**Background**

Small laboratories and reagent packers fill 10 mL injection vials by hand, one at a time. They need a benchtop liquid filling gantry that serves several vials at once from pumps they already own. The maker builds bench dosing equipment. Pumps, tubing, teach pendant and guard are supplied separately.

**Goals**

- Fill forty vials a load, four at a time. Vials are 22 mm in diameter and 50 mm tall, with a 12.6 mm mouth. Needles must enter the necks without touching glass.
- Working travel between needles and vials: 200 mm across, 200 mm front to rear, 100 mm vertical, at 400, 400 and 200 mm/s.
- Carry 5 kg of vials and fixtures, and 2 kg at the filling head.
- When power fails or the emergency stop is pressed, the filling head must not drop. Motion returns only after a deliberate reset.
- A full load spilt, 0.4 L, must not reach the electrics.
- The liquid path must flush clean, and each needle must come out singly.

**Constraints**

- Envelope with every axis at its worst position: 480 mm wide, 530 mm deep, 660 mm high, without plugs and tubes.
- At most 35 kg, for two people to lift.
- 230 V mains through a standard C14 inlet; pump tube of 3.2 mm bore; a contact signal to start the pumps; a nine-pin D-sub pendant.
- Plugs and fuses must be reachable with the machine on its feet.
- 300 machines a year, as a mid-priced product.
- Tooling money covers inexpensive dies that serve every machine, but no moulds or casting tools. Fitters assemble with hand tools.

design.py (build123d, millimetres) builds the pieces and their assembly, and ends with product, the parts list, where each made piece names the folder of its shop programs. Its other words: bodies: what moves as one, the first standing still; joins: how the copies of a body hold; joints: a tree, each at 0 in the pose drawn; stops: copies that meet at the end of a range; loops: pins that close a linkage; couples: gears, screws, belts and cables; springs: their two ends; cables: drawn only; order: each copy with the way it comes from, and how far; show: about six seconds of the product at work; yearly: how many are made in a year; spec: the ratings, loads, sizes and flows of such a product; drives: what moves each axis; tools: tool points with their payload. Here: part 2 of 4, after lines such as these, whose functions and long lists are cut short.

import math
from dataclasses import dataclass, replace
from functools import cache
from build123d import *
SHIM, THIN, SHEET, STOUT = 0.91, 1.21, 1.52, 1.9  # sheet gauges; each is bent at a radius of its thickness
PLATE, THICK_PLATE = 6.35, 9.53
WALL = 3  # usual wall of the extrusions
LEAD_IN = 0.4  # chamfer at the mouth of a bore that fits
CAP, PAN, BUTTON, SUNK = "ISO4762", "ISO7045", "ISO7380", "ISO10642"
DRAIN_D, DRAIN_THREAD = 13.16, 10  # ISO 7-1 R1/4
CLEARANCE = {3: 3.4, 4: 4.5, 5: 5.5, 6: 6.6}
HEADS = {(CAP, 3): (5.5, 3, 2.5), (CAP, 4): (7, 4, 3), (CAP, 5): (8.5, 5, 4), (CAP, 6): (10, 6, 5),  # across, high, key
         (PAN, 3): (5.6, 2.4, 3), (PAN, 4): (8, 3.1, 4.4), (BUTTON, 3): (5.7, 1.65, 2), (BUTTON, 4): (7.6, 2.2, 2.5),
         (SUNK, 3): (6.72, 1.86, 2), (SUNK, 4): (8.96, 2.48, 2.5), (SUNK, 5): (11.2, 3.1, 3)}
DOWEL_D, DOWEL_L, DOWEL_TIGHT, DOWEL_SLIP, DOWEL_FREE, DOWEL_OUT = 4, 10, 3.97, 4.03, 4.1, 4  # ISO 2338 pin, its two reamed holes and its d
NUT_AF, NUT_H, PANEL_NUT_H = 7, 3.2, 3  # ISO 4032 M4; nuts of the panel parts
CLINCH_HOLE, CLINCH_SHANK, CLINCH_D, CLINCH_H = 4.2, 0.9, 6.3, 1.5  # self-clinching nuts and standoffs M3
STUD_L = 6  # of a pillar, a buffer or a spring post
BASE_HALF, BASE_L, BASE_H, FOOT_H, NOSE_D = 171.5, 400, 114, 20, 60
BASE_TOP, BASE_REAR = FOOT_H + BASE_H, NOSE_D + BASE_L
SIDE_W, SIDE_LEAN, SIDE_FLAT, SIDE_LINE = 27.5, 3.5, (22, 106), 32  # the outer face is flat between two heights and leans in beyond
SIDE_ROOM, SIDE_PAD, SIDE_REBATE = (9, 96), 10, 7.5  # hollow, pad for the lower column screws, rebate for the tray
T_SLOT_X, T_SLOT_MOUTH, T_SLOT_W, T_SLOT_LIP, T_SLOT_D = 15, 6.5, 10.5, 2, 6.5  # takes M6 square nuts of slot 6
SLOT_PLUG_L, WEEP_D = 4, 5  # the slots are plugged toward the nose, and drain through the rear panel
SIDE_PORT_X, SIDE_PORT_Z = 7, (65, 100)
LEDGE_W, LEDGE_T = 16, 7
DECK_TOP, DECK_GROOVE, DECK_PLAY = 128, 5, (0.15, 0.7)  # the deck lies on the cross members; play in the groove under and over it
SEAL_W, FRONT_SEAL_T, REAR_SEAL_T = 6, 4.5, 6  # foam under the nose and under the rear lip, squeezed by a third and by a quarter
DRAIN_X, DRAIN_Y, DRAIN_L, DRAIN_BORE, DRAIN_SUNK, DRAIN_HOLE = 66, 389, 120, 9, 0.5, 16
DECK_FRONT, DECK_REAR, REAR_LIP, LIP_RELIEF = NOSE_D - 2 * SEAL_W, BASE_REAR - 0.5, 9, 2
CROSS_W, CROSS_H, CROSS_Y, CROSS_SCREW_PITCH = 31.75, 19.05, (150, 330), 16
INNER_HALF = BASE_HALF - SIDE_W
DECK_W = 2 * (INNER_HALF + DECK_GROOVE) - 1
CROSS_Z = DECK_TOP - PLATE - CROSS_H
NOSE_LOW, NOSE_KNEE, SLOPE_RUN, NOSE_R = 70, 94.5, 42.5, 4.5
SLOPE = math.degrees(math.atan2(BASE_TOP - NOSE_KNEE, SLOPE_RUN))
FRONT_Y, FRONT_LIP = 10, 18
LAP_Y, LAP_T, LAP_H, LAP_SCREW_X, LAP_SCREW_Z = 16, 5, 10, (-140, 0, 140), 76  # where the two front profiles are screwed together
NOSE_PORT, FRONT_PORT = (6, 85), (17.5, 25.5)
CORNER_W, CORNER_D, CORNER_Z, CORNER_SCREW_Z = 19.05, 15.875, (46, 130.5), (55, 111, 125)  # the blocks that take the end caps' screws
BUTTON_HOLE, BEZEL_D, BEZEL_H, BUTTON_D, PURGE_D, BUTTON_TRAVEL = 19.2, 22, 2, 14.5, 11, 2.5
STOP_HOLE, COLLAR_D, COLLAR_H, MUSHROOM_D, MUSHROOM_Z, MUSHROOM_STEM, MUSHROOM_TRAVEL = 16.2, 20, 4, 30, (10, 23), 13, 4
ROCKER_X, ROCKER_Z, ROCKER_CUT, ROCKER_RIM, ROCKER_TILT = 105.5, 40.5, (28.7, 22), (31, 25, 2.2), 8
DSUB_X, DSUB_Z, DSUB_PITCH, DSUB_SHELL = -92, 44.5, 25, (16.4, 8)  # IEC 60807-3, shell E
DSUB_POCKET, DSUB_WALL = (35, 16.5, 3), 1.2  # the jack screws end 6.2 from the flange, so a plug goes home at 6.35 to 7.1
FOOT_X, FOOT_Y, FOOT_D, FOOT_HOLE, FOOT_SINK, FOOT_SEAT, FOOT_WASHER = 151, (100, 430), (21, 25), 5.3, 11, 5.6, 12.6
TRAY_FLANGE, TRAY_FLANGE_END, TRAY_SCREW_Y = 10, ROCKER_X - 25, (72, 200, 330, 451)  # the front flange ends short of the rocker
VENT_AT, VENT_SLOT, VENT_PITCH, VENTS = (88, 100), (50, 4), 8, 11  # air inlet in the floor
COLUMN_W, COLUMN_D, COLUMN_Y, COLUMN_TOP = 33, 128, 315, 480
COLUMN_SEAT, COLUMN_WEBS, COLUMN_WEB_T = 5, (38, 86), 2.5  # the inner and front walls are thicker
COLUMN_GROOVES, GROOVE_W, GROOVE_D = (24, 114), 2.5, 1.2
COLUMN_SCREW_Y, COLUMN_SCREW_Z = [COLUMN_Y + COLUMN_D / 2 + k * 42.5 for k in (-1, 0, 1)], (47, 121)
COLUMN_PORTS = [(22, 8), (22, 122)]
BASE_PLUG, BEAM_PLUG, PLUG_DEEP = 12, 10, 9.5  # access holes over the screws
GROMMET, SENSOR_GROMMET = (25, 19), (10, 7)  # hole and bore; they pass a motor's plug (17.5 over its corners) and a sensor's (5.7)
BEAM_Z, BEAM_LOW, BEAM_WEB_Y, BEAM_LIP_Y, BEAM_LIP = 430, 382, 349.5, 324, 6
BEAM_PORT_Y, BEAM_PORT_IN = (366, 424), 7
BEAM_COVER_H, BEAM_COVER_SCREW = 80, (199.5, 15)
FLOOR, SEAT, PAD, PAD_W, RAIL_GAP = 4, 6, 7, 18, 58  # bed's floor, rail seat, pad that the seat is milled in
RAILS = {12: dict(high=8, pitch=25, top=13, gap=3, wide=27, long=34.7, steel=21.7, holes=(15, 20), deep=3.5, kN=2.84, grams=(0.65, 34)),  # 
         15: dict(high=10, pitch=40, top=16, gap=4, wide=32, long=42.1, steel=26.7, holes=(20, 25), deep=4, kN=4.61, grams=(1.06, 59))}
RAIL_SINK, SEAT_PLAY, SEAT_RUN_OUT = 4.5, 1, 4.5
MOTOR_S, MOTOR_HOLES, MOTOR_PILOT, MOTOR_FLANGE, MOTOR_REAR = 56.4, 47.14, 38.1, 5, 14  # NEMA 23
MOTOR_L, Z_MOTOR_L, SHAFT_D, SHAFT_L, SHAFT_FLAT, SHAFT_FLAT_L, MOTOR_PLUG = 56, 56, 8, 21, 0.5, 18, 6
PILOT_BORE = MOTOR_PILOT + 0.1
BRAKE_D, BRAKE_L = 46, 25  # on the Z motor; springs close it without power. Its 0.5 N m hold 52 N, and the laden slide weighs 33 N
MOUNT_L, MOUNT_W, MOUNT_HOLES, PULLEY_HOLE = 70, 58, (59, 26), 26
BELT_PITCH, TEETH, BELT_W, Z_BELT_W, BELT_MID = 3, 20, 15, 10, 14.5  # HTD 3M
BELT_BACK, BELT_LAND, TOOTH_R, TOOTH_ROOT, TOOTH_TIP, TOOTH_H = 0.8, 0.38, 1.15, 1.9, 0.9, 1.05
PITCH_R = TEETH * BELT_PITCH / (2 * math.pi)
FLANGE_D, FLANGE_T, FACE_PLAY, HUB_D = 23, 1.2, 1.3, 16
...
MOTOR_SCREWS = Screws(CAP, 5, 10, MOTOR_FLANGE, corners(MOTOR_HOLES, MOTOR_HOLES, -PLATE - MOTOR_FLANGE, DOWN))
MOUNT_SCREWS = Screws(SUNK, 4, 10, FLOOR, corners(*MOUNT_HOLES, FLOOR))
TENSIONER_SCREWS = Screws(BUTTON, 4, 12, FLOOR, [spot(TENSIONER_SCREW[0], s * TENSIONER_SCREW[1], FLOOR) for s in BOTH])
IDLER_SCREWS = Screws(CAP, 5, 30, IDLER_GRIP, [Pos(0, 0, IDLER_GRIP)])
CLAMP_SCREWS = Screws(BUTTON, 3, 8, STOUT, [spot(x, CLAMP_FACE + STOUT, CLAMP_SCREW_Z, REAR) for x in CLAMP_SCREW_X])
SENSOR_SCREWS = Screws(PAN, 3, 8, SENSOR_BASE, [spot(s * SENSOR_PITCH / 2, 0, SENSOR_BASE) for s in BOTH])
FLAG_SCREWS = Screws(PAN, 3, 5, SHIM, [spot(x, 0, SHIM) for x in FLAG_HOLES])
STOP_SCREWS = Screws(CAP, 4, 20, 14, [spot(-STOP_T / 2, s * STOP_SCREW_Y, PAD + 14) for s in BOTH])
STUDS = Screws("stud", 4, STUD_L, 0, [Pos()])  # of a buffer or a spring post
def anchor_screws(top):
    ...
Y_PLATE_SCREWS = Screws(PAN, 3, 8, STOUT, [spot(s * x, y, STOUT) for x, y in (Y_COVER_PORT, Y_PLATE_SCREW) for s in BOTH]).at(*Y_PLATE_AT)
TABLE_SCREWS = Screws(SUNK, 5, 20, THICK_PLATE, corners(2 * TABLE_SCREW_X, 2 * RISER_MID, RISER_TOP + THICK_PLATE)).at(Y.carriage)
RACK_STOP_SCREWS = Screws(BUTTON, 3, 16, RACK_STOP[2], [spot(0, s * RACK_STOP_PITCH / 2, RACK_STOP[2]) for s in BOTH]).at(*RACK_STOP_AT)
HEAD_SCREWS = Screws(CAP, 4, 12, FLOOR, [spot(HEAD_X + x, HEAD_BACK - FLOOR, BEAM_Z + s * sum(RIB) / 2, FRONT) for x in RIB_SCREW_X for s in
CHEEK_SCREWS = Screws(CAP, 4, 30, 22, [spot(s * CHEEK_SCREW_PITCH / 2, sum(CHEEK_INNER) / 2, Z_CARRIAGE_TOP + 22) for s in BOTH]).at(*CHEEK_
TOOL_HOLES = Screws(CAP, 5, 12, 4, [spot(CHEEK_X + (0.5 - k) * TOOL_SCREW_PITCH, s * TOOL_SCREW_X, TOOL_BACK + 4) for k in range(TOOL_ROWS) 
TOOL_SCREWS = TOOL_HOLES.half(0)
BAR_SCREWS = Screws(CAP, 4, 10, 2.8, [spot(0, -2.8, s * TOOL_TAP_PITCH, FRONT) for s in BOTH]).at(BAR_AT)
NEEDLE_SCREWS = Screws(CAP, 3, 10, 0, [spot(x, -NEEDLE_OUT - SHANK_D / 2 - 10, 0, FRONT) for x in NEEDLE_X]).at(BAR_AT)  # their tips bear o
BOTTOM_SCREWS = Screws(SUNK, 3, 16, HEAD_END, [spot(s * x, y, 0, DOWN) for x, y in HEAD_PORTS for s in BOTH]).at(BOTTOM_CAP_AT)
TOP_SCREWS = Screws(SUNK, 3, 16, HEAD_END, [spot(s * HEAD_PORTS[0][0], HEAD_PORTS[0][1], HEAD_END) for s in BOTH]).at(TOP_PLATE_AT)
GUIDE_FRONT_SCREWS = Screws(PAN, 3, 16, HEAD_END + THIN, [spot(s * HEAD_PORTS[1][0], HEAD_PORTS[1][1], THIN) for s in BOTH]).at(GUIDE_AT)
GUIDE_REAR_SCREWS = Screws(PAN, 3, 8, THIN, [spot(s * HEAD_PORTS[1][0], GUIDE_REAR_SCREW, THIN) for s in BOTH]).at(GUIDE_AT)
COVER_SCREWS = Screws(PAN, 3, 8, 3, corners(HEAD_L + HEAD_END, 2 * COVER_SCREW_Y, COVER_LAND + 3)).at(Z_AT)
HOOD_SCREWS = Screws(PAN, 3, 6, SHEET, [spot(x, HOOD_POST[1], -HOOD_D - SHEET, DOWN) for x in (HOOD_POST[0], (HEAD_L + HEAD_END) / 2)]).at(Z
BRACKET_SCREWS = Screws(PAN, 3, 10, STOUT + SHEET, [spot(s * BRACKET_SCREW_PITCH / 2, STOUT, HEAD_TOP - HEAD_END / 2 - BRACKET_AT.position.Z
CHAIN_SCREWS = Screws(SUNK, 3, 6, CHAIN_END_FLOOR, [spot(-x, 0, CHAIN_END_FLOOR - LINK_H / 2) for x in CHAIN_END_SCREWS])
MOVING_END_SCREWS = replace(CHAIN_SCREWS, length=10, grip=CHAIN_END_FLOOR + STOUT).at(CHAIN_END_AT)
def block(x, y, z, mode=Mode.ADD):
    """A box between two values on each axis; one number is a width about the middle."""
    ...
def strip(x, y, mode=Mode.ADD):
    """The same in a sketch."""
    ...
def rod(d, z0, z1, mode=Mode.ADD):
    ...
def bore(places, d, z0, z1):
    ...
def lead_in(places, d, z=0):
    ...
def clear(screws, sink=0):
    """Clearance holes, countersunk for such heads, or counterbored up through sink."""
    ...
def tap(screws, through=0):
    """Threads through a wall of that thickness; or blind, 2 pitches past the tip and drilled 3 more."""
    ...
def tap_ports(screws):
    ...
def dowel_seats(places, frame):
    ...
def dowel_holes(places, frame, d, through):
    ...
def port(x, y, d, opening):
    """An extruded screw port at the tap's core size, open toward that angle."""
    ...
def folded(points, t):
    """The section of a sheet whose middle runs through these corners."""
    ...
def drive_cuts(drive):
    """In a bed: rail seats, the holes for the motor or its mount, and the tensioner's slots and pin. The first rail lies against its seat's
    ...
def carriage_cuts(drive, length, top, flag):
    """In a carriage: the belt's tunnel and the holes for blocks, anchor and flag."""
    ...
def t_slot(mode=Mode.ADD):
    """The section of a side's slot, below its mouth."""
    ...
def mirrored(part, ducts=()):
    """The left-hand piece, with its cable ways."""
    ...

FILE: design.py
# ------------------------------------------------------------------ made pieces: base
@cache
def make_right_side():
    deck, ledge, pad = DECK_TOP - FOOT_H, CROSS_Z - FOOT_H, COLUMN_SCREW_Z[0] - FOOT_H
    with BuildPart() as side:
        with BuildSketch(Plane.XZ) as section:
            Polygon((-SIDE_W, SHEET), (-SIDE_REBATE, SHEET), (-SIDE_REBATE, 0), (-SIDE_LEAN, 0), (0, SIDE_FLAT[0]), (0, SIDE_FLAT[1]), (-SIDE_LEAN, BASE_H), (-SIDE_W, BASE_H), align=None)
            fillet(section.vertices().group_by(Axis.Y)[-1], 1)
            Polygon((WALL - SIDE_W, SIDE_ROOM[0]), (-WALL - 2, SIDE_ROOM[0]), (-WALL, SIDE_FLAT[0]), (-WALL, SIDE_ROOM[1]), (WALL - SIDE_W, SIDE_ROOM[1]), align=None, mode=Mode.SUBTRACT)
            strip((-SIDE_PAD, -1), (pad - 4.5, pad + 4.5))
            strip((-SIDE_W - LEDGE_W, -SIDE_W), (ledge - LEDGE_T, ledge))
            strip((-SIDE_W, DECK_GROOVE - SIDE_W), (deck - PLATE - DECK_PLAY[0], deck + DECK_PLAY[1]), Mode.SUBTRACT)
            with Locations((-T_SLOT_X, BASE_H)):
                t_slot(Mode.SUBTRACT)
            with Locations((0, SIDE_LINE)):
                RegularPolygon(0.6, 4, mode=Mode.SUBTRACT)
            for z in SIDE_PORT_Z:
                strip((-SIDE_PORT_X, -1), (z - FOOT_H - 2.5, z - FOOT_H + 2.5))
                port(-SIDE_PORT_X, z - FOOT_H, 4, 180)
        extrude(amount=-BASE_L)
        tap(CROSS_SCREWS.within(SIDE_AT[0]), LEDGE_T)
        tap(COLUMN_SCREWS.within(SIDE_AT[0]))
        for screws in (TRAY_SCREWS, FOOT_SCREWS):
            tap(screws.within(SIDE_AT[0]), SIDE_ROOM[0] - SHEET)
        for screws in (CORNER_SCREWS, REAR_SCREWS):
            tap_ports(screws.within(SIDE_AT[0]))
        dowel_seats(COLUMN_DOWELS[0], SIDE_AT[0])
    return side.part


def make_left_side():
    return mirrored(make_right_side(), [SIDE_AT[1].inverse() * BASE_LINER_AT])


def make_cross_member():
    with BuildPart() as member:
        block(2 * INNER_HALF - 1, CROSS_W, (0, CROSS_H))
        clear(CROSS_SCREWS.within(CROSS_AT[0]), sink=CROSS_H)
        for screws in (BED_SCREWS, FRAME_EARTH_SCREWS, CLIP_SCREWS):
            tap(screws.within(CROSS_AT[1]))
    return member.part


def make_deck():
    with BuildPart() as deck:
        with BuildSketch():
            Rectangle(DECK_W, DECK_REAR - DECK_FRONT)
            with Locations((0, Y.motor.position.Y - DECK_AT.position.Y)):  # windows under the Y housing
                RectangleRounded(MOUNT_W + 4, MOUNT_L + 4, 4, mode=Mode.SUBTRACT)
            with Locations((0, Y.idler.position.Y - DECK_AT.position.Y + sum(IDLER_WINDOW) / 2)):
                RectangleRounded(TENSIONER_W + 6, IDLER_WINDOW[1] - IDLER_WINDOW[0], 4, mode=Mode.SUBTRACT)
        extrude(amount=PLATE)
        clear(BED_SCREWS.within(DECK_AT))
        tap(BED_END_SCREWS.within(DECK_AT), PLATE)
        bore([DECK_AT.inverse() * at for at in DRAIN_AT], DRAIN_D, DRAIN_SUNK, -PLATE)
    return deck.part


@cache
def make_right_corner_block():
    with BuildPart() as corner:
        block((-CORNER_W, 0), (-CORNER_D, 0), (0, CORNER_Z[1] - CORNER_Z[0]))
        clear(CORNER_SCREWS.within(CORNER_AT[0]))
        tap(END_CAP_SCREWS.within(CORNER_AT[0]))
    return corner.part


def make_left_corner_block():
    return mirrored(make_right_corner_block())


def nose_outline(inset):
    """The nose seen from the right, about its lower front corner, taken in by inset."""
    knee, top = NOSE_KNEE - NOSE_LOW, BASE_TOP - NOSE_LOW
    turn = math.radians(SLOPE)
    with BuildSketch() as outline:
        Polygon((inset, inset), (NOSE_D, inset), (NOSE_D, top - inset), (SLOPE_RUN + inset * math.tan(turn / 2), top - inset),
                (inset, knee - inset * math.tan(math.pi / 4 - turn / 2)), align=None)
        fillet(outline.vertices().sort_by(Axis.X)[:3], NOSE_R - inset)
    return outline.sketch


def make_control_panel():
    outside, inside = nose_outline(0), nose_outline(WALL)
    with BuildPart() as panel:
        with BuildSketch(Plane.YZ):
            add(outside)
            add(inside, mode=Mode.SUBTRACT)
            strip((LAP_Y, NOSE_D), (0, WALL), Mode.SUBTRACT)
            strip((LAP_Y - LAP_T, LAP_Y), (0, LAP_H))
            port(NOSE_PORT[0], NOSE_PORT[1] - NOSE_LOW, 3, 20)
        extrude(amount=BASE_HALF, both=True)
        bore([NOSE_AT.inverse() * at for at in BUTTON_AT], BUTTON_HOLE, 1, -WALL - 1)
        bore([NOSE_AT.inverse() * STOP_BUTTON_AT], STOP_HOLE, 1, -WALL - 1)
        for screws in (LAP_SCREWS, NOSE_EARTH_SCREWS):
            tap(screws.within(NOSE_AT), LAP_T)
        tap_ports(END_CAP_SCREWS.within(NOSE_AT))
    return panel.part


def d_shape(grow):
    """The keystone of a D-sub shell."""
    with BuildSketch() as shape:
        Trapezoid(DSUB_SHELL[0] + 0.8 + 2 * grow, DSUB_SHELL[1] + 2 * grow, 80, rotation=180)
        fillet(shape.vertices(), 2.2 + grow)
    return shape.sketch


def make_front_panel():
    high, lap = NOSE_LOW - FOOT_H, LAP_Y - FRONT_Y
    socket_cut = d_shape(1.6)  # clears the plug's shell
    with BuildPart() as panel:
        with BuildSketch(Plane.YZ) as section:
            strip((0, WALL), (0, high))
            strip((0, FRONT_LIP), (0, WALL))
            fillet(section.vertices().sort_by_distance((0, 0))[0], 1.5)
            strip((0, lap + WALL), (high - WALL, high))
            strip((lap, lap + WALL), (high, high + LAP_H + 1))
            port(FRONT_PORT[0] - FRONT_Y, FRONT_PORT[1] - FOOT_H, 3, 60)
        extrude(amount=BASE_HALF, both=True)
        with BuildSketch(Plane.XZ):
            with Locations((ROCKER_X, ROCKER_Z - FOOT_H)):
                Rectangle(*ROCKER_CUT)
                with GridLocations(ROCKER_CUT[0] - 1.5, ROCKER_CUT[1] - 1.5, 2, 2):  # corner reliefs under the rim
                    Circle(1.4)
            with Locations((DSUB_X, DSUB_Z - FOOT_H)):
                add(socket_cut)
                with GridLocations(DSUB_PITCH, 0, 2, 1):
                    Circle(1.6)
        extrude(amount=-WALL, mode=Mode.SUBTRACT)
        with BuildSketch(Plane.XZ.offset(-WALL)), Locations((DSUB_X, DSUB_Z - FOOT_H)):
            RectangleRounded(*DSUB_POCKET)
        extrude(amount=WALL - DSUB_WALL, mode=Mode.SUBTRACT)
        for screws in (LAP_SCREWS, NOSE_EARTH_SCREWS):
            clear(screws.within(FRONT_AT))
        tap_ports(END_CAP_SCREWS.within(FRONT_AT))
    return panel.part


def make_end_cap():
    nose = nose_outline(0)
    with BuildPart() as cap:
        with BuildSketch() as outline:
            strip((FRONT_Y, NOSE_D), (0, NOSE_LOW - FOOT_H))
            fillet(outline.vertices().group_by(Axis.Y)[0], 1.5)
            with Locations((0, NOSE_LOW - FOOT_H)):
                add(nose)
        extrude(amount=SHEET)
        clear(END_CAP_SCREWS.within(END_CAP_AT[0]))
    return cap.part


def make_floor_tray():
    front, rear = FRONT_Y + FRONT_LIP + 0.5 - NOSE_D, BASE_L - 0.5
    section = folded([(front + SHEET / 2, TRAY_FLANGE), (front + SHEET / 2, SHEET / 2), (rear - SHEET / 2, SHEET / 2), (rear - SHEET / 2, TRAY_FLANGE)], SHEET)
    with BuildPart() as tray:
        extrude(Plane.YZ * section, INNER_HALF - 1, both=True)
        block(2 * (BASE_HALF - SIDE_REBATE) - 1, (front + 4, rear - 4), (0, SHEET))
        block((TRAY_FLANGE_END, INNER_HALF), (front, front + 4), (0, TRAY_FLANGE), Mode.SUBTRACT)
        block((TRAY_FLANGE_END + LIP_RELIEF, INNER_HALF - 1), (front, front + 4), (0, SHEET))
        with BuildSketch():
            with Locations((VENT_AT[0], VENT_AT[1] - NOSE_D)), GridLocations(VENT_PITCH, 0, VENTS, 1):
                SlotOverall(*VENT_SLOT, rotation=90)
        extrude(amount=SHEET, mode=Mode.SUBTRACT)
        for screws in (TRAY_SCREWS, FOOT_SCREWS, SUPPLY_SCREWS):
            clear(screws.within(TRAY_AT))
        bore([TRAY_AT.inverse() * at for at in TRAY_NUT_AT + STANDOFF_AT], CLINCH_HOLE, -SHEET, SHEET)
        bore([TRAY_AT.inverse() * TRAY_EARTH_AT], 4, 0, -SHEET)
        bore([TRAY_AT.inverse() * at for at in DRAIN_AT], DRAIN_HOLE, 0, -DRAIN_L)
    return tray.part


def make_rear_panel():
    """Its lip reaches in over the deck and presses the seal."""
    root, high = DECK_TOP - FOOT_H - 1, BASE_H - SHEET / 2
    lip = folded([(root, SHEET / 2), (high, SHEET / 2), (high, -REAR_LIP)], SHEET)
    with BuildPart() as panel:
        with BuildSketch() as outline:
            edge = [(BASE_HALF - SIDE_LEAN, 0), (BASE_HALF, SIDE_FLAT[0]), (BASE_HALF, SIDE_FLAT[1]), (BASE_HALF - SIDE_LEAN, BASE_H)]
            Polygon(*edge, *[(-x, y) for x, y in edge[::-1]], align=None)
            fillet(outline.vertices(), 1.5)
            strip(2 * (INNER_HALF + LIP_RELIEF) - 1, (root, BASE_H), Mode.SUBTRACT)
        extrude(amount=SHEET)
        extrude(Plane.YZ * lip, INNER_HALF - 0.5, both=True)
        with BuildSketch():
            with Locations((-INLET_X, REAR_Z - FOOT_H)):
                RectangleRounded(*INLET_CUT, 1.5)
            with Locations((-PUMP_X, REAR_Z - FOOT_H)):
                Circle(PUMP_HOLE / 2)
            with Locations((-EARTH_X, REAR_Z - FOOT_H)):
                Circle(2)
            with Locations((0, BASE_H - T_SLOT_D + WEEP_D / 2 - 0.5)), GridLocations(2 * (BASE_HALF - T_SLOT_X), 0, 2, 1):
                Circle(WEEP_D / 2)
            with Locations((-FAN_X, FAN_Z - FOOT_H)):
                for r in GRILLE_RADII[::-1]:
                    Circle(r + GRILLE_SLOT / 2)
                    Circle(r - GRILLE_SLOT / 2, mode=Mode.SUBTRACT)
                for turn in (45, 135):
                    Rectangle(FAN_S, WALL, rotation=turn, mode=Mode.SUBTRACT)
        extrude(amount=SHEET, mode=Mode.SUBTRACT)
        for screws in (REAR_SCREWS, FAN_SCREWS):
            clear(screws.within(REAR_AT))
        bore([REAR_AT.inverse() * at for at in INLET_NUT_AT], CLINCH_HOLE, 0, -SHEET)
    return panel.part


# ------------------------------------------------------------------ made pieces: gantry
@cache
def make_right_column():
    with BuildPart() as column:
        with BuildSketch() as section:
            strip((0, COLUMN_W), (0, COLUMN_D))
            fillet(section.vertices(), 2)
            strip((COLUMN_SEAT, COLUMN_W - WALL), (COLUMN_SEAT, COLUMN_D - WALL), Mode.SUBTRACT)
            with Locations(*[(0, y) for y in COLUMN_WEBS]):
                strip((COLUMN_SEAT, COLUMN_W - WALL), COLUMN_WEB_T)
            with Locations(*[(0, y) for y in COLUMN_GROOVES]):
                strip((0, GROOVE_D), GROOVE_W, Mode.SUBTRACT)
            for (x, y), opening in zip(COLUMN_PORTS, (90, -90)):
                port(x, y, 3, opening)
        extrude(amount=COLUMN_TOP - FOOT_H)
        for screws, access in ((COLUMN_SCREWS, BASE_PLUG), (BEAM_SCREWS, BEAM_PLUG)):
            clear(screws.within(COLUMN_AT[0]))
            bore(screws.within(COLUMN_AT[0]).places, access, 0, COLUMN_W)
        dowel_holes(COLUMN_DOWELS[0] + BEAM_DOWELS, COLUMN_AT[0], DOWEL_SLIP, COLUMN_SEAT)
        tap(BEAM_COVER_SCREWS.within(COLUMN_AT[0]), COLUMN_SEAT)
        tap_ports(COLUMN_CAP_SCREWS.within(COLUMN_AT[0]))
    return column.part


def make_left_column():
    return mirrored(make_right_column(), [COLUMN_AT[1].inverse() * at for at in (BASE_LINER_AT, BEAM_LINER_AT)])


def make_column_cap():
    with BuildPart() as cap:
        with BuildSketch():
            RectangleRounded(COLUMN_W, COLUMN_D, 2, align=Align.MIN)
        extrude(amount=SHEET)
        clear(COLUMN_CAP_SCREWS.within(COLUMN_CAP_AT[0]))
    return cap.part


def make_beam():
    """A closed rear cell for the motor, and an open front channel for rails and belt."""
    low, top = BEAM_LOW - BEAM_Z, COLUMN_TOP - BEAM_Z
    back, lip = BEAM_BACK, BEAM_WEB_Y - BEAM_LIP_Y
    with BuildPart() as beam:
        with BuildSketch(Plane.YZ) as section:
            strip((low, top), (back, lip))
            fillet(section.vertices(), 2.5)
            strip((low + WALL, top - WALL), (back + WALL, 0), Mode.SUBTRACT)
            strip((low + WALL + 1, top - WALL), (FLOOR, lip), Mode.SUBTRACT)
            strip((top - BEAM_LIP, top - WALL), (lip - WALL, lip))
            with GridLocations(RAIL_GAP, 0, 2, 1):
                strip(PAD_W, (FLOOR, PAD))
            for y in BEAM_PORT_Y:
                port(low + BEAM_PORT_IN, BEAM_WEB_Y - y, 5, 0)
                port(top - BEAM_PORT_IN, BEAM_WEB_Y - y, 5, 180)
        extrude(amount=BASE_HALF, both=True)
        drive_cuts(X)
        with BuildSketch(Plane.XY.offset(back)), GridLocations(2 * HATCH_X, 0, 2, 1):
            RectangleRounded(*HATCH_WINDOW, 5)
        extrude(amount=WALL, mode=Mode.SUBTRACT)
        tap(HATCH_SCREWS.at(*HATCH_AT).within(X_AT), WALL)
        bore([X_AT.inverse() * SENSOR_HOLE_AT[1]], SENSOR_GROMMET[0], 0, -FLOOR)
        bore([X_AT.inverse() * BEAM_GROMMET_AT], GROMMET[0], 0, -WALL)
        tap(CHAIN_SCREWS.at(CHAIN_AT).within(X_AT), WALL)
        tap(STOP_SCREWS.at(*X_STOP_AT).within(X_AT), PAD)
        tap_ports(BEAM_SCREWS.within(X_AT))
        dowel_seats(BEAM_DOWELS, X_AT)
    return beam.part


def make_hatch():
    with BuildPart() as hatch:
        with BuildSketch():
            RectangleRounded(*HATCH_SIZE, 3)
        extrude(amount=SHEET)
        clear(HATCH_SCREWS)
    return hatch.part


def make_beam_cover():
    with BuildPart() as cover:
        with BuildSketch():
            RectangleRounded(2 * (BASE_HALF + COLUMN_W), BEAM_COVER_H, 1)
        extrude(amount=STOUT)
        clear(BEAM_COVER_SCREWS.within(BEAM_COVER_AT))
    return cover.part


def make_x_carriage():
    with BuildPart() as carriage:
        block(CARRIAGE_L, 2 * CARRIAGE_HALF, (SEAT + RAILS[12]["top"], CARRIAGE_TOP))
        for s in BOTH:
            block(CARRIAGE_L, (s * RIB[0], s * RIB[1]), (RIB_ROOT, BEAM_WEB_Y - HEAD_BACK))
        carriage_cuts(X, CARRIAGE_L, CARRIAGE_TOP, FLAG_AT[1])
        tap(HEAD_SCREWS.within(X.carriage))
        dowel_seats(HEAD_DOWELS, X.carriage)
    return carriage.part


def stop_block(length):
    """Carries a buffer and, at the home end, the sensor; its inner face lies at x = 0."""
    block((-STOP_T, 0), length, (PAD, PAD + STOP_H))
    clear(STOP_SCREWS, sink=STOP_H)
    tap(STUDS.at(spot(0, BUFFER_Y, BUFFER_Z, RIGHT)), STOP_T)
    tap(SENSOR_SCREWS.at(spot(0, SENSOR_Y, SENSOR_Z, RIGHT, REAR)))


def make_x_stop_block():
    with BuildPart() as stop:
        stop_block(X_STOP_L)
    return stop.part


# ------------------------------------------------------------------ made pieces: shared by the three drives
def make_motor_mount():
    with BuildPart() as mount:
        with BuildSketch():
            RectangleRounded(MOUNT_L, MOUNT_W, 3)
            Circle(PILOT_BORE / 2, mode=Mode.SUBTRACT)  # NEMA 23 pilot
        extrude(amount=-PLATE)
        lead_in([spot(0, 0, -PLATE, DOWN)], PILOT_BORE)
        tap(MOTOR_SCREWS, PLATE)
        tap(MOUNT_SCREWS, PLATE)
    return mount.part

def make_tensioner():
    with BuildPart() as slider:
        block(TENSIONER_X, TENSIONER_W, (-THICK_PLATE, 0))
        fillet(slider.edges().filter_by(Axis.Z), 3)
        tap(IDLER_SCREWS, THICK_PLATE)
        tap(TENSIONER_SCREWS, THICK_PLATE)
        mouth = [spot(TENSIONER_X[1], TENSION_Y, TENSION_Z, RIGHT)]
        bore(mouth, 4, 0, -TENSION_THREAD)
        bore(mouth, CLEARANCE[4], -TENSION_THREAD, TENSIONER_X[0] - TENSIONER_X[1])
    return slider.part


def make_idler_spacer():
    with BuildPart() as spacer:
        rod(SPACER_D, 0, SPACER_FOOT)
        rod(RING_D, 0, BEARING_AT[0])
        rod(SPACER_HOLE, 0, BEARING_AT[0], Mode.SUBTRACT)
    return spacer.part


def make_idler_ring():
    with BuildPart() as ring:
        rod(RING_D, 0, RING_T)
        rod(SPACER_HOLE, 0, RING_T, Mode.SUBTRACT)
    return ring.part


def make_belt_anchor():
    """Stands inside the belt's loop; its grooves take twelve of the belt's teeth."""
    with BuildPart() as anchor:
        block(ANCHOR_L, (ANCHOR_BACK, CLAMP_FACE), (ANCHOR_LOW, TUNNEL_TOP))
        block(ANCHOR_L, (PITCH_R - BELT_LAND, CLAMP_FACE), (ANCHOR_LOW, ANCHOR_LEDGE), Mode.SUBTRACT)
        bore(ANCHOR_GROOVES, 2 * TOOTH_R, ANCHOR_LOW, ANCHOR_LEDGE)
        tap(CLAMP_SCREWS)
        tap(anchor_screws(Z_CARRIAGE_TOP))
    return anchor.part


def make_belt_clamp():
    with BuildPart() as clamp:
        with BuildSketch(Plane.XZ.offset(-CLAMP_FACE)) as outline:
            strip(ANCHOR_L, (ANCHOR_LOW, TUNNEL_TOP - 0.2))
            fillet(outline.vertices(), 1.5)
        extrude(amount=-STOUT)
        clear(CLAMP_SCREWS)
    return clamp.part


def make_flag():
    section = folded([(0, FLAG_VANE), (0, SHIM / 2), (FLAG_L, SHIM / 2)], SHIM)
    with BuildPart() as flag:
        extrude(Plane.XZ * section, FLAG_W / 2, both=True)
        clear(FLAG_SCREWS)
    return flag.part


# ------------------------------------------------------------------ made pieces: Y axis, table and rack
def make_y_bed():
    with BuildPart() as bed:
        with BuildSketch(Plane.YZ):
            strip(2 * Y_BED_HALF, (0, Y_KERB))
            strip(2 * (Y_BED_HALF - Y_KERB_T), (FLOOR, Y_KERB), Mode.SUBTRACT)
            with GridLocations(RAIL_GAP, 0, 2, 1):
                strip(PAD_W, (FLOOR, PAD))
        extrude(amount=Y_BED_L / 2, both=True)
        drive_cuts(Y)
        bore([Y_AT.inverse() * SENSOR_HOLE_AT[0]], SENSOR_GROMMET[0], 0, -FLOOR)
        for screws in (BED_SCREWS, BED_END_SCREWS):
            clear(screws.within(Y_AT))
        tap(STOP_SCREWS.at(*Y_STOP_AT).within(Y_AT), PAD)
    return bed.part


def make_y_stop_block():
    with BuildPart() as stop:
        stop_block(Y_STOP_L)
        tap(Y_PLATE_SCREWS.within(Y_STOP_AT[0]))
    return stop.part


def make_y_cover():
    with BuildPart() as cover:
        with BuildSketch(Plane.YZ) as section:
            strip(2 * Y_HALF, (Y_SKIRT, Y_HIGH))
            fillet(section.vertices().group_by(Axis.Y)[-1], 2)
            strip(2 * (Y_HALF - Y_COVER_T), (Y_SKIRT, Y_HIGH - Y_COVER_T), Mode.SUBTRACT)
            for s in BOTH:
                strip((s * Y_COVER_PORT[0], s * (Y_HALF - 1)), (Y_COVER_PORT[1], Y_HIGH - 1))
                port(s * Y_COVER_PORT[0], Y_COVER_PORT[1], 3, -90 - s * 45)
        extrude(amount=Y_BED_L / 2, both=True)
        tap_ports(Y_PLATE_SCREWS.within(Y_AT))
    return cover.part


def make_y_end_plate():
    with BuildPart() as plate:
        with BuildSketch() as outline:
            strip(2 * Y_HALF, (0.3, Y_HIGH))
            fillet(outline.vertices(), 2)
        extrude(amount=STOUT)
        clear(Y_PLATE_SCREWS.within(Y_PLATE_AT[0]))
    return plate.part


def make_saddle():
    seat = SEAT + RAILS[12]["top"]
    with BuildPart() as saddle:
        with BuildSketch(Plane.YZ):
            Polygon((0, seat), (WING_IN, seat), (WING_IN, WING[0]), (RISER[1], WING[0]), (RISER[1], RISER_TOP), (RISER[0], RISER_TOP),
                    (RISER[0], WING[1]), (SADDLE_HALF, WING[1]), (SADDLE_HALF, SADDLE_TOP), (0, SADDLE_TOP), align=None)
            mirror(about=Plane.YZ)
        extrude(amount=SADDLE_L / 2, both=True)
        carriage_cuts(Y, SADDLE_L, SADDLE_TOP, FLAG_AT[0])
        tap(TABLE_SCREWS.within(Y.carriage))
        dowel_seats(TABLE_DOWELS, Y.carriage)
    return saddle.part


def make_table():
    pins = [TABLE_AT.inverse() * at for at in RACK_PIN_AT]
    with BuildPart() as table:
        with BuildSketch():
            RectangleRounded(TABLE_W, TABLE_D, 1.5)
        extrude(amount=THICK_PLATE)
        clear(TABLE_SCREWS.within(TABLE_AT))
        tap(RACK_STOP_SCREWS.within(TABLE_AT), THICK_PLATE)
        dowel_holes(TABLE_DOWELS, TABLE_AT, DOWEL_FREE, THICK_PLATE)
        bore(pins, PIN_TIGHT, 0, -THICK_PLATE)
        lead_in(pins, PIN_TIGHT)
    return table.part


def pin_profile():
    """Radius and height of a rack pin, from its tip down; it is pressed in until it is flush with the table's underside."""
    return [(PIN_TIP / 2, PIN_H), (PIN_D / 2, PIN_LAND), (PIN_D / 2, LEAD_IN - THICK_PLATE), (PIN_D / 2 - LEAD_IN / 2, -THICK_PLATE)]


def make_rack_pin():
    with BuildPart() as pin:
        with BuildSketch(Plane.XZ):
            Polygon((0, PIN_H), *pin_profile(), (0, -THICK_PLATE), align=None)
        revolve(axis=Axis.Z)
    return pin.part


def make_rack_stop():
    with BuildPart() as stop:
        with BuildSketch():
            RectangleRounded(*RACK_STOP[:2], 1)
        extrude(amount=RACK_STOP[2])
        clear(RACK_STOP_SCREWS.within(RACK_STOP_AT[0]))
    return stop.part


def rack_shelf():
    """A shelf's outline, with the tabs that are cemented into the sides."""
    Rectangle(RACK_W, RACK_D)
    with GridLocations(0, TAB_PITCH, 1, 2):
        Rectangle(RACK_W + 2 * RACK_T, TAB_W)


def make_rack_floor():
    with BuildPart() as floor:
        with BuildSketch():
            rack_shelf()
            with Locations(RACK_PINS[0]):
                Circle((PIN_D + RACK_PLAY) / 2, mode=Mode.SUBTRACT)
            with Locations(RACK_PINS[1]):  # a slot, since acrylic grows more than the table
                SlotCenterToCenter(2, PIN_D + RACK_PLAY, rotation=math.degrees(math.atan2(*RACK_PINS[1][::-1])), mode=Mode.SUBTRACT)
        extrude(amount=RACK_FLOOR)
    return floor.part


def make_rack_grid():
    with BuildPart() as grid:
        with BuildSketch():
            rack_shelf()
            with Locations(*POCKETS):
                Circle(POCKET_D / 2, mode=Mode.SUBTRACT)
        extrude(amount=RACK_T)
    return grid.part


def make_rack_side():
    with BuildPart() as side:
        with BuildSketch() as outline:
            strip(RACK_D, (0, RACK_H))
            fillet(outline.vertices().group_by(Axis.Y)[-1], 1.5)
            with GridLocations(TAB_PITCH, 0, 2, 1):
                strip(TAB_W + RACK_PLAY, (0, RACK_FLOOR + RACK_PLAY / 2), Mode.SUBTRACT)
                strip(TAB_W + RACK_PLAY, (GRID_Z - RACK_PLAY / 2, GRID_Z + RACK_T + RACK_PLAY / 2), Mode.SUBTRACT)
        extrude(amount=RACK_T)
    return side.part


# ------------------------------------------------------------------ made pieces: head
def make_z_housing():
    with BuildPart() as housing:
        with BuildSketch(Plane.YZ) as section:
            strip(2 * HEAD_HALF, (0, HEAD_D))
            fillet(section.vertices(), 2)
            strip(2 * (HEAD_HALF - FLOOR), (FLOOR, HEAD_D), Mode.SUBTRACT)
            for pad in Z_PADS:
                strip(pad, (FLOOR, PAD))
            for s in BOTH:
                for y, z in HEAD_PORTS:
                    port(s * y, z, 3, 90 + s * (90 if z > HEAD_D / 2 else 35))
                with Locations(*[(s * HEAD_HALF, z) for z in HEAD_GROOVES]):
                    strip(2 * GROOVE_D, GROOVE_W, Mode.SUBTRACT)
        extrude(amount=HEAD_L / 2, both=True)
        drive_cuts(Z)
        clear(HEAD_SCREWS.within(Z_AT))
        dowel_holes(HEAD_DOWELS, Z_AT, DOWEL_SLIP, FLOOR)
        bore([Z_AT.inverse() * SENSOR_HOLE_AT[2]], SENSOR_GROMMET[0], 0, -PAD)
        bore([(*HOOD_POST, 0)], 3, 0, FLOOR)
        for screws in (BOTTOM_SCREWS, TOP_SCREWS, GUIDE_FRONT_SCREWS):
            tap_ports(screws.within(Z_AT))
    return housing.part


def head_outline(back):
    """An end plate of the head; its nose carries the crowned cover."""
    nose = COVER_HALF - COVER_T - 0.3
    with BuildSketch() as outline:
        strip(2 * HEAD_HALF, (back, HEAD_D))
        strip(2 * nose, (HEAD_D, COVER_LAND))
        fillet(outline.vertices().filter_by(lambda v: abs(v.X) < nose + 1 and v.Y < COVER_LAND - 1), 4.2)  # round inside corners
        fillet(outline.vertices().filter_by(lambda v: abs(v.X) > HEAD_HALF - 1 or v.Y > COVER_LAND - 1), 2)
        with BuildLine():
            crown = ThreePointArc((2 - COVER_HOLLOW[0], COVER_LAND), (0, COVER_HOLLOW[1] - 0.5), (COVER_HOLLOW[0] - 2, COVER_LAND))
            Line(crown @ 1, crown @ 0)
        make_face()
    return outline.sketch


def make_top_plate():
    outline = head_outline(-HOOD_D)
    with BuildPart() as plate:
        extrude(outline, HEAD_END, dir=UP)
        for screws in (TOP_SCREWS, GUIDE_FRONT_SCREWS):
            clear(screws.within(TOP_PLATE_AT))
        for screws in (GUIDE_REAR_SCREWS, SENSOR_SCREWS.at(SENSOR_AT[2]), STUDS.at(BUFFER_AT[5], *POST_AT[:2])):
            tap(screws.within(TOP_PLATE_AT), HEAD_END)
        for screws in (COVER_SCREWS, HOOD_SCREWS, BRACKET_SCREWS):
            tap(screws.within(TOP_PLATE_AT))
    return plate.part


def make_bottom_cap():
    outline = head_outline(0)
    with BuildPart() as cap:
        extrude(outline, HEAD_END, dir=UP)
        clear(BOTTOM_SCREWS.within(BOTTOM_CAP_AT))
        tap(STUDS.at(BUFFER_AT[4]).within(BOTTOM_CAP_AT), HEAD_END)
        tap(COVER_SCREWS.within(BOTTOM_CAP_AT))
    return cap.part


def make_z_cover():
    inner = COVER_HALF - COVER_T
    with BuildPart() as cover:
        with BuildSketch(Plane.YZ) as section:
            with BuildLine():
                ThreePointArc((-COVER_HALF, COVER_SHOULDER), (0, COVER_CROWN), (COVER_HALF, COVER_SHOULDER))
                ThreePointArc((-COVER_HOLLOW[0], COVER_LAND), (0, COVER_HOLLOW[1]), (COVER_HOLLOW[0], COVER_LAND))
                for s in BOTH:
                    Polyline((s * COVER_HALF, COVER_SHOULDER), (s * COVER_HALF, COVER_EDGE), (s * inner, COVER_EDGE), (s * inner, COVER_LAND), (s * COVER_HOLLOW[0], COVER_LAND))
            make_face()
            fillet(section.vertices().group_by(Axis.Y)[-1], 1.5)
        extrude(amount=HEAD_L / 2 + HEAD_END, both=True)
        clear(COVER_SCREWS.within(Z_AT), sink=5)
    return cover.part


def make_hood():
    """Lies on its rear wall, with its lower edge at x = 0."""
    high, deep, half = HEAD_L / 2 - HOOD_LOW - 0.3, HOOD_D + SHEET - 0.3, HEAD_HALF - SHEET / 2
    relief = 2 * SHEET + 1
    sides = folded([(-half, deep), (-half, SHEET / 2), (half, SHEET / 2), (half, deep)], SHEET)
    floor = folded([(SHEET / 2, deep), (SHEET / 2, SHEET / 2), (HEAD_L / 2 + HEAD_END - HOOD_LOW, SHEET / 2)], SHEET)
    with BuildPart() as hood:
        extrude(Plane.YZ.offset(relief) * sides, high - relief, dir=RIGHT)
        extrude(Plane.XZ * floor, HEAD_HALF - relief, both=True)
        for s in BOTH:
            block((0, relief), (s * (HEAD_HALF - SHEET), s * HEAD_HALF), (relief, deep))
        clear(HOOD_SCREWS.within(HOOD_AT))
        clear(BRACKET_SCREWS.within(HOOD_AT))
        bore([HOOD_AT.inverse() * HOOD_GROMMET_AT], GROMMET[0], 0, -SHEET)
        with BuildSketch(), Locations((HOOD_VENT_X, Z_BELT_Y / 2)), GridLocations(VENT_PITCH, 0, HOOD_VENTS, 1):
            SlotOverall(*VENT_SLOT, rotation=90)
        extrude(amount=SHEET, mode=Mode.SUBTRACT)
    return hood.part


def make_tube_guide():
    half = [(HEAD_HALF, THIN / 2), (GUIDE_HALF - THIN / 2, THIN / 2), (GUIDE_HALF - THIN / 2, GUIDE_H - THIN / 2)]
    section = folded(half + [(-x, z) for x, z in half[::-1]], THIN)
    with BuildPart() as guide:
        extrude(Plane.XZ.offset(-GUIDE_SPAN[0]) * section, GUIDE_SPAN[1] - GUIDE_SPAN[0], dir=REAR)
        for screws in (GUIDE_FRONT_SCREWS, GUIDE_REAR_SCREWS):
            clear(screws.within(GUIDE_AT))
    return guide.part


def make_chain_bracket():
    at = BRACKET_AT.position
    section = folded([(STOUT / 2, HEAD_TOP - at.Z), (STOUT / 2, STOUT / 2), (CHAIN_Y + LINK_W / 2 - at.Y, STOUT / 2)], STOUT)
    with BuildPart() as bracket:
        extrude(Plane.YZ * section, BRACKET_L / 2, both=True)
        clear(BRACKET_SCREWS.within(BRACKET_AT))
        clear(MOVING_END_SCREWS.within(BRACKET_AT))
    return bracket.part


def make_z_carriage():
    seat = SEAT + RAILS[15]["top"]
    with BuildPart() as carriage:
        block(Z_CARRIAGE_L, 2 * Z_CARRIAGE_HALF, (seat, Z_CARRIAGE_TOP))
        carriage_cuts(Z, Z_CARRIAGE_L, Z_CARRIAGE_TOP, FLAG_AT[2])
        for screws in (CHEEK_SCREWS, STUDS.at(*POST_AT[2:])):
            tap(screws.within(Z.carriage), Z_CARRIAGE_TOP - seat)
    return carriage.part


def make_cheek():
    """Cranked, to pass between the housing's wall and the cover's edge."""
    neck = (HEAD_D + 1, COVER_EDGE - 1)
    with BuildPart() as cheek:
        with BuildSketch(Plane.YZ):
            strip(CHEEK_INNER, (Z_CARRIAGE_TOP, neck[1]))
            strip((CHEEK_INNER[0], CHEEK_OUTER[1]), neck)
            strip(CHEEK_OUTER, (neck[0], TOOL_BACK))
        extrude(amount=CHEEK_L / 2, both=True)
        clear(CHEEK_SCREWS.within(CHEEK_AT[0]), sink=10)
        tap(TOOL_SCREWS.within(CHEEK_AT[0]))
    return cheek.part


def make_tool_plate():
    with BuildPart() as plate:
        with BuildSketch(Plane.XZ):
            RectangleRounded(TOOL_W, TOOL_H, TOOL_R, align=(Align.CENTER, Align.MIN))
        extrude(amount=-TOOL_T)
        clear(TOOL_HOLES.within(TOOL_AT), sink=TOOL_T)
        bore([spot(0, 0, TOOL_TAP_LOW + k * TOOL_TAP_PITCH, REAR) for k in range(TOOL_TAPS)], 4, 0, TOOL_T)
    return plate.part


def make_needle_bar():
    seats = [BAR_AT.inverse() * at for at in SLEEVE_AT]
    with BuildPart() as bar:
        with BuildSketch(Plane.YZ):
            strip((-BAR_BACK_T, 0), BAR_BACK_H)
            strip((-BAR_D, 0), BAR_H)
        extrude(amount=BAR_W / 2, both=True)
        bore(seats, SLEEVE_BORE, 0, -BAR_H)
        lead_in(seats, SLEEVE_BORE)
        tap(NEEDLE_SCREWS.within(BAR_AT), NEEDLE_SCREWS.length)
        clear(BAR_SCREWS.within(BAR_AT), sink=BAR_BACK_T)
    return bar.part


def make_sleeve():
    with BuildPart() as sleeve:
        rod(SLEEVE_FLANGE, 0, SLEEVE_FLANGE_H)
        rod(SLEEVE_D, -BAR_H, 0)
        chamfer(sleeve.edges().group_by(Axis.Z)[0], LEAD_IN)
        rod(SLEEVE_HOLE, -BAR_H, SLEEVE_FLANGE_H, Mode.SUBTRACT)
        bore([spot(0, 0, -BAR_H / 2, FRONT)], SLEEVE_CROSS_HOLE, -SLEEVE_D, SLEEVE_D)  # lets the clamp screw through
    return sleeve.part


def stem_profile():
    """Radius and height of a needle stem, from its nose up to the hose barb."""
    barbs = [point for k in range(BARBS, 0, -1) for point in ((BARB_D / 2, STEM_L - k * BARB_L + 1), (BARB_ROOT / 2, STEM_L - (k - 1) * BARB_L))]
    return [(STEM_NOSE / 2, 0), (STEM_D / 2, STEM_TAPER), (STEM_D / 2, STEM_BODY - LEAD_IN), (STEM_D / 2 - LEAD_IN, STEM_BODY),
            (BARB_ROOT / 2, STEM_BODY), (BARB_ROOT / 2, STEM_L - BARBS * BARB_L), *barbs]


def make_needle_stem():
    with BuildPart() as stem:
        with BuildSketch(Plane.XZ):
            Polygon((STEM_BORE / 2, 0), *stem_profile(), (STEM_SOCKET / 2, STEM_L), (STEM_SOCKET / 2, STEM_STEP + 0.2), (STEM_BORE / 2, STEM_STEP), align=None)
        revolve(axis=Axis.Z)
    return stem.part


def make_needle_shank():
    with BuildPart() as shank:
        rod(SHANK_D, -SHANK_L, 0)
        chamfer(shank.edges().group_by(Axis.Z)[0], LEAD_IN)
        rod(STEM_SOCKET, -SHANK_L, 0, Mode.SUBTRACT)
    return shank.part


def make_needle():
    with BuildPart() as needle:
        rod(NEEDLE_D, 0, NEEDLE_L)
        rod(NEEDLE_D - 2 * NEEDLE_WALL, 0, NEEDLE_L, Mode.SUBTRACT)
    return needle.part


def make_relay_board():
    with BuildPart() as board:
        with BuildSketch():
            Rectangle(*BOARD_SIZE[:2])
            with Locations(*BOARD_POSTS):
                Circle(BOARD_HOLE / 2, mode=Mode.SUBTRACT)
        extrude(amount=BOARD_SIZE[2])
    return board.part


# ------------------------------------------------------------------ bought pieces: fasteners and fittings
def hexagon(across, z0, z1, mode=Mode.ADD):
    with BuildSketch() as section:
        RegularPolygon(across / 2, 6, major_radius=False)
    extrude(Pos(0, 0, z0) * section.sketch, z1 - z0, mode=mode)


@cache
def make_screw(kind, d, length):
    across, high, key = HEADS[kind, d]
    r, tip, top = across / 2, 0.12 * d, 0 if kind == SUNK else high
    with BuildPart() as screw:
        with BuildSketch(Plane.XZ):
            with BuildLine():
                neck = (d / 2, -high if kind == SUNK else 0)
                Polyline((0, top), (0, -length), (d / 2 - tip, -length), (d / 2, tip - length), neck)
                if kind == SUNK:
                    Polyline(neck, (r, 0), (0, 0))
                elif kind == CAP:
                    Polyline(neck, (r, 0), (r, 0.9 * high), (0.9 * r, high), (0, high))
                else:
                    rim, crown = (0.4 * high, 0.58 * r) if kind == PAN else (0.15 * high, 0.45 * r)
                    Polyline(neck, (r, 0), (r, rim))
                    RadiusArc((r, rim), (crown, high), -0.85 * r)
                    Line((crown, high), (0, high))
            make_face()
        revolve(axis=Axis.Z)
        if kind == PAN:
            for size in ((key, 0.22 * key), (0.22 * key, key)):
                block(*size, (0.35 * high, high), Mode.SUBTRACT)
        else:
            hexagon(key, top - 0.55 * high, top, Mode.SUBTRACT)
    return screw.part


def make_set_screw(d, length):
    with BuildPart() as screw:
        rod(d, -length, 0)
        chamfer(screw.edges().group_by(Axis.Z)[0], 0.12 * d)
        hexagon(d / 2, -0.39 * length, 0, Mode.SUBTRACT)
    return screw.part


def make_nut(across=NUT_AF, d=4, high=NUT_H):
    with BuildPart() as nut:
        rod(1.16 * across, 0, high)
        chamfer(nut.edges().filter_by(GeomType.CIRCLE), 0.45)
        hexagon(across, 0, high, Mode.INTERSECT)
        rod(d, 0, high, Mode.SUBTRACT)
    return nut.part


def make_dowel():
    with BuildPart() as dowel:
        rod(DOWEL_D, 0, DOWEL_L)
        chamfer(dowel.edges().filter_by(GeomType.CIRCLE), 0.4)
    return dowel.part


def make_earth_stud():
    with BuildPart() as stud:
        rod(4, 0, EARTH_STUD_L)
        chamfer(stud.edges().group_by(Axis.Z)[-1], 0.45)
    return stud.part


def make_clinch_nut():
    with BuildPart() as nut:
        rod(CLINCH_D, 0, CLINCH_H)
        rod(CLINCH_HOLE, -CLINCH_SHANK, 0)
        rod(3, -CLINCH_SHANK, CLINCH_H, Mode.SUBTRACT)
    return nut.part


def make_seal(length, thickness):
    """At its free thickness."""
    with BuildPart() as seal:
        block(length, SEAL_W, (0, thickness))
    return seal.part


def make_slot_plug():
    with BuildPart() as plug:
        with BuildSketch(Plane.XZ):
            t_slot()
        extrude(amount=-SLOT_PLUG_L)
    return plug.part


def make_cable_clip():
    eye = spot(0, 0, CLIP_D / 2 + CLIP_T, REAR)
    with BuildPart() as clip:
        block((0, CLIP_END), CLIP_W, (0, 2 * CLIP_T))
        fillet(clip.edges().filter_by(Axis.Z).group_by(Axis.X)[-1], 0.4 * CLIP_W)
        with Locations(eye):
            rod(CLIP_D + 2 * CLIP_T, -CLIP_W / 2, CLIP_W / 2)
        bore([eye], CLIP_D, -CLIP_W, CLIP_W)
        clear(CLIP_SCREWS.within(CLIP_AT[0]))
    return clip.part


def make_cable_tie():
    """Drawn tight round a chain end's tongue and the cables on it."""
    low, top = TONGUE_Z[0], -TONGUE_Z[1]
    with BuildPart() as tie:
        with BuildSketch(Plane.YZ.offset(-CHAIN_END_L - TONGUE_L / 2)) as loop:
            strip(TONGUE_W + 2 * TIE_T, (low - TIE_T, top + TIE_T))
            fillet(loop.vertices(), TIE_T)
            strip(TONGUE_W, (low, top), Mode.SUBTRACT)
        extrude(amount=TIE_W / 2, both=True)
        with Locations((-CHAIN_END_L - TONGUE_L / 2, (TONGUE_W + TIE_HEAD[1]) / 2, 0)):
            Box(*TIE_HEAD)
    return tie.part


def make_standoff(length, across=5.5):
    with BuildPart() as standoff:
        hexagon(across, 0, length)
        rod(3, -STUD_L, 0)
        chamfer(standoff.edges().group_by(Axis.Z)[0], 0.3)
        rod(3, max(1, length - STUD_L), length, Mode.SUBTRACT)
    return standoff.part


def make_hole_plug(hole, head):
    shank, barb = hole / 2 - 0.05, hole / 2 + 0.35
    with BuildPart() as plug:
        with BuildSketch(Plane.XZ):
            Polygon((0, 0), (shank - 1, 0), (shank - 1, -PLUG_DEEP), (shank - 0.5, -PLUG_DEEP), (barb, -WALL - 0.5), (shank, -WALL), (shank, 0),
                    (head / 2, 0), (head / 2, 0.8), (head / 2 - 1.5, 1.5), (0, 1.5), align=None)
        revolve(axis=Axis.Z)
        for size in ((head, 1.5), (1.5, head)):
            block(*size, (-PLUG_DEEP, -0.8), Mode.SUBTRACT)
    return plug.part


def make_grommet(hole, clear_d, panel):
    with BuildPart() as grommet:
        rod(hole + 4, 0, 2)
        rod(1.15 * hole, -panel - 2, -panel)  # the lip that is pushed through
        fillet(grommet.edges().filter_by(GeomType.CIRCLE), 0.5)
        rod(hole, -panel, 0)
        rod(clear_d, -panel - 2, 2, Mode.SUBTRACT)
    return grommet.part


def make_foot():
    with BuildPart() as foot:
        Cone(FOOT_D[0] / 2, FOOT_D[1] / 2, FOOT_H, align=(Align.CENTER, Align.CENTER, Align.MAX))
        fillet(foot.edges().group_by(Axis.Z)[0], 1.9)
        rod(FOOT_HOLE, -FOOT_H, 0, Mode.SUBTRACT)
        rod(FOOT_SINK, -FOOT_H, -FOOT_SEAT, Mode.SUBTRACT)
        rod(FOOT_WASHER, -FOOT_SEAT, 1 - FOOT_SEAT, Mode.SUBTRACT)
    return foot.part


def make_ring(outer, inner, z0, z1):
    """A plain ring or tube."""
    with BuildPart() as ring:
        rod(outer, z0, z1)
        rod(inner, z0, z1, Mode.SUBTRACT)
    return ring.part


def make_vial():
    r, neck, mouth, lip = VIAL_D / 2, VIAL_NECK / 2, VIAL_MOUTH / 2, VIAL_LIP / 2  # ISO 8362-1 crimp neck 20
    with BuildPart() as vial:
        with BuildSketch(Plane.XZ) as section:
            Polygon((0, 0), (r, 0), (r, VIAL_SHOULDER), (neck, VIAL_SHOULDER + 3), (neck, VIAL_H - 4.2), (lip, VIAL_H - 3.4), (lip, VIAL_H), (mouth, VIAL_H),
                    (mouth, VIAL_SHOULDER + 2.8), (r - 1.1, VIAL_SHOULDER - 0.5), (r - 1.1, 1.2), (0, 1.2), align=None)
            fillet(section.vertices().filter_by(lambda v: v.X > 0 and v.Y < VIAL_SHOULDER + 3.5), 2)
            fillet(section.vertices().filter_by(lambda v: v.Y > VIAL_H - 3.5), 0.8)
        revolve(axis=Axis.Z)
    return vial.part


# ------------------------------------------------------------------ bought pieces: guides and drives
def rail_section(size, play):
    high = RAILS[size]["high"]
    edge, waist = size / 2 + play, size / 2 - 1 + play
    with BuildSketch() as section:
        Polygon((0, -play), (edge, -play), (edge, 0.45 * high), (waist, 0.58 * high), (waist, 0.68 * high), (edge, 0.8 * high),
                (edge, 0.95 * high + play), (edge - 0.05 * high, high + play), (0, high + play), align=None)
        mirror(about=Plane.YZ)
    return Plane.YZ * section.sketch


def make_rail(size, length):
    section, high = rail_section(size, 0), RAILS[size]["high"]
    with BuildPart() as rail:
        extrude(section, length / 2, both=True)
        bore(rail_holes(size, length), 3.5, 0, high)
        bore(rail_holes(size, length), 6, high - RAIL_SINK, high)
    return rail.part

def make_ball_block(size):
    guide, section = RAILS[size], rail_section(size, 0.03)
    with BuildPart() as carriage:
        block(guide["steel"], guide["wide"], (guide["gap"], guide["top"]))
        chamfer(carriage.edges().filter_by(Axis.X).group_by(Axis.Z)[-1], 0.3)
        block(guide["long"], guide["wide"] - 0.8, (guide["gap"], guide["top"] - 0.5))  # end caps and wipers
        extrude(section, guide["long"], both=True, mode=Mode.SUBTRACT)
        bore(corners(*guide["holes"], guide["top"]), 3, 0, -guide["deep"])
    return carriage.part


def motor_body(z0, z1):
    """A length of the motor behind its flange, with room for the screw heads."""
    with BuildSketch() as section:
        Rectangle(MOTOR_S, MOTOR_S)
        with PolarLocations(MOTOR_HOLES / math.sqrt(2) + 10, 4, 45):
            SlotCenterToCenter(20, 9.6, mode=Mode.SUBTRACT)
    extrude(Pos(0, 0, z0) * section.sketch, z1 - z0)


def motor_socket(length):
    return Pos(0, -MOTOR_S / 2 - MOTOR_PLUG, 0.6 * MOTOR_REAR - length)


def make_motor_caps(length):
    with BuildPart() as caps:
        block(MOTOR_S, MOTOR_S, (-MOTOR_FLANGE, 0))
        chamfer(caps.edges().filter_by(Axis.Z), 4)
        rod(MOTOR_PILOT, 0, 1.6)
        rod(SHAFT_D + 0.1, 1 - MOTOR_FLANGE, 1.6, Mode.SUBTRACT)
        bore(corners(MOTOR_HOLES, MOTOR_HOLES, 0), 5.1, 0, -MOTOR_FLANGE)
        motor_body(-length, MOTOR_REAR - length)
        with Locations(motor_socket(length)):
            block(16, (0, MOTOR_PLUG), 7)  # keyed plug
    return caps.part


def make_motor_stator(length):
    with BuildPart() as stator:
        motor_body(MOTOR_REAR - length, -MOTOR_FLANGE)
    return stator.part


def brake_socket():
    return Pos(0, -BRAKE_D / 2 - MOTOR_PLUG, -Z_MOTOR_L - BRAKE_L / 3)


def make_motor_brake():
    """Its disc sits on the rotor's rear end, and the motor is sold with it."""
    with BuildPart() as brake:
        rod(BRAKE_D, -Z_MOTOR_L - BRAKE_L, -Z_MOTOR_L)
        chamfer(brake.edges().group_by(Axis.Z)[0], 1)
        with Locations(brake_socket()):
            block(8, (0, MOTOR_PLUG + 1), 6)  # keyed plug
    return brake.part


def make_motor_shaft():
    with BuildPart() as shaft:
        rod(SHAFT_D, 1.1 - MOTOR_FLANGE, SHAFT_L)
        chamfer(shaft.edges().group_by(Axis.Z)[-1], 0.5)
        block(SHAFT_D, (SHAFT_D / 2 - SHAFT_FLAT, SHAFT_D), (SHAFT_L - SHAFT_FLAT_L, SHAFT_L), Mode.SUBTRACT)
    return shaft.part


def toothed_rim(belt_w):
    """Teeth and flanges of a pulley."""
    low, high = (BELT_MID + s * (belt_w + FACE_PLAY) / 2 for s in (-1, 1))
    rod(2 * (PITCH_R - BELT_LAND), low, high)
    with PolarLocations(PITCH_R - BELT_LAND, TEETH):
        rod(2 * TOOTH_R, low, high, Mode.SUBTRACT)
    for z in (low - FLANGE_T, high):
        rod(FLANGE_D, z, z + FLANGE_T)


def make_pulley(belt_w, hub):
    with BuildPart() as pulley:
        toothed_rim(belt_w)
        rod(HUB_D, hub[0], BELT_MID - (belt_w + FACE_PLAY) / 2)
        rod(SHAFT_D + 0.02, hub[0], 2 * BELT_MID, Mode.SUBTRACT)
        lead_in([spot(0, 0, hub[0], DOWN)], SHAFT_D)
        bore(grubs(hub), 3, 1, -5)
    return pulley.part


def make_idler(belt_w):
    with BuildPart() as idler:
        toothed_rim(belt_w)
        rod(BEARING_D - 1.5, 0, 2 * BELT_MID, Mode.SUBTRACT)
        rod(BEARING_D - 0.01, 0, BEARING_AT[0] + BEARING_W, Mode.SUBTRACT)
        rod(BEARING_D - 0.01, BEARING_AT[1], 2 * BELT_MID, Mode.SUBTRACT)
    return idler.part


def make_belt(drive):
    """Round the drive pulley at the origin and the idler on -x."""
    span, wrap = drive.motor_x - drive.idler_x, math.pi * PITCH_R

    def point(s, deep):
        """s along the pitch line from the top of the drive pulley, deep inside it."""
        back, s = divmod(s % drive.belt_length, span + wrap)
        turn = max(0, s - span) / PITCH_R
        x, y = -min(s, span) - (PITCH_R - deep) * math.sin(turn), (PITCH_R - deep) * math.cos(turn)
        return (-span - x, -y) if back else (x, y)

    tooth = [(-TOOTH_ROOT / 2, 0), (-TOOTH_TIP / 2, TOOTH_H), (TOOTH_TIP / 2, TOOTH_H), (TOOTH_ROOT / 2, 0)]
    inside = [point(drive.first_tooth + k * BELT_PITCH + s, BELT_LAND + deep) for k in range(drive.belt_length // BELT_PITCH) for s, deep in tooth]
    with BuildPart() as belt:
        with BuildSketch(Plane.XY.offset(BELT_MID)):
            with Locations((-span / 2, 0)):
                SlotCenterToCenter(span, 2 * (PITCH_R + BELT_BACK))
            Polygon(*inside, align=None, mode=Mode.SUBTRACT)
        extrude(amount=drive.belt_w / 2, both=True)
    return belt.part


def make_buffer():
    with BuildPart() as buffer:
        rod(BUFFER_D, BUFFER_PLATE, BUFFER_L)
        fillet(buffer.edges().group_by(Axis.Z)[-1], 1)
    return buffer.part


def make_buffer_stud():
    with BuildPart() as stud:
        rod(BUFFER_D, 0, BUFFER_PLATE)
        rod(4, -STUD_L, 0)
        chamfer(stud.edges().group_by(Axis.Z)[0], 0.4)
    return stud.part


def make_spring_post():
    with BuildPart() as post:
        rod(POST_D, 0, POST_EYE + POST_D / 2)
        for s in BOTH:
            block((s * POST_TANG / 2, s * POST_D), POST_D, (POST_EYE - POST_D / 2, POST_EYE + POST_D), Mode.SUBTRACT)
        bore([spot(0, 0, POST_EYE, RIGHT)], POST_HOLE, -POST_D, POST_D)
        rod(4, -STUD_L, 0)
        chamfer(post.edges().group_by(Axis.Z)[0], 0.4)
    return post.part


def make_spring():
    length, r = (SPRING_TOP[0] - SPRING_FOOT[0]).length, (SPRING_D - SPRING_WIRE) / 2
    eye = POST_HOLE / 2 + math.sqrt((r - SPRING_WIRE / 2) ** 2 - (POST_TANG / 2) ** 2)
    with BuildPart() as spring:
        rod(SPRING_D, eye + r, length - eye - r)
        rod(SPRING_D - 2 * SPRING_WIRE, eye + r, length - eye - r, Mode.SUBTRACT)
        for z, way in ((eye, 1), (length - eye, -1)):
            block(2 * r, SPRING_WIRE + 0.1, (z + way * r, z + way * (r + SPRING_WIRE)))
            with Locations(spot(0, 0, z, REAR, DOWN)):
                Torus(r, SPRING_WIRE / 2)
    return spring.part
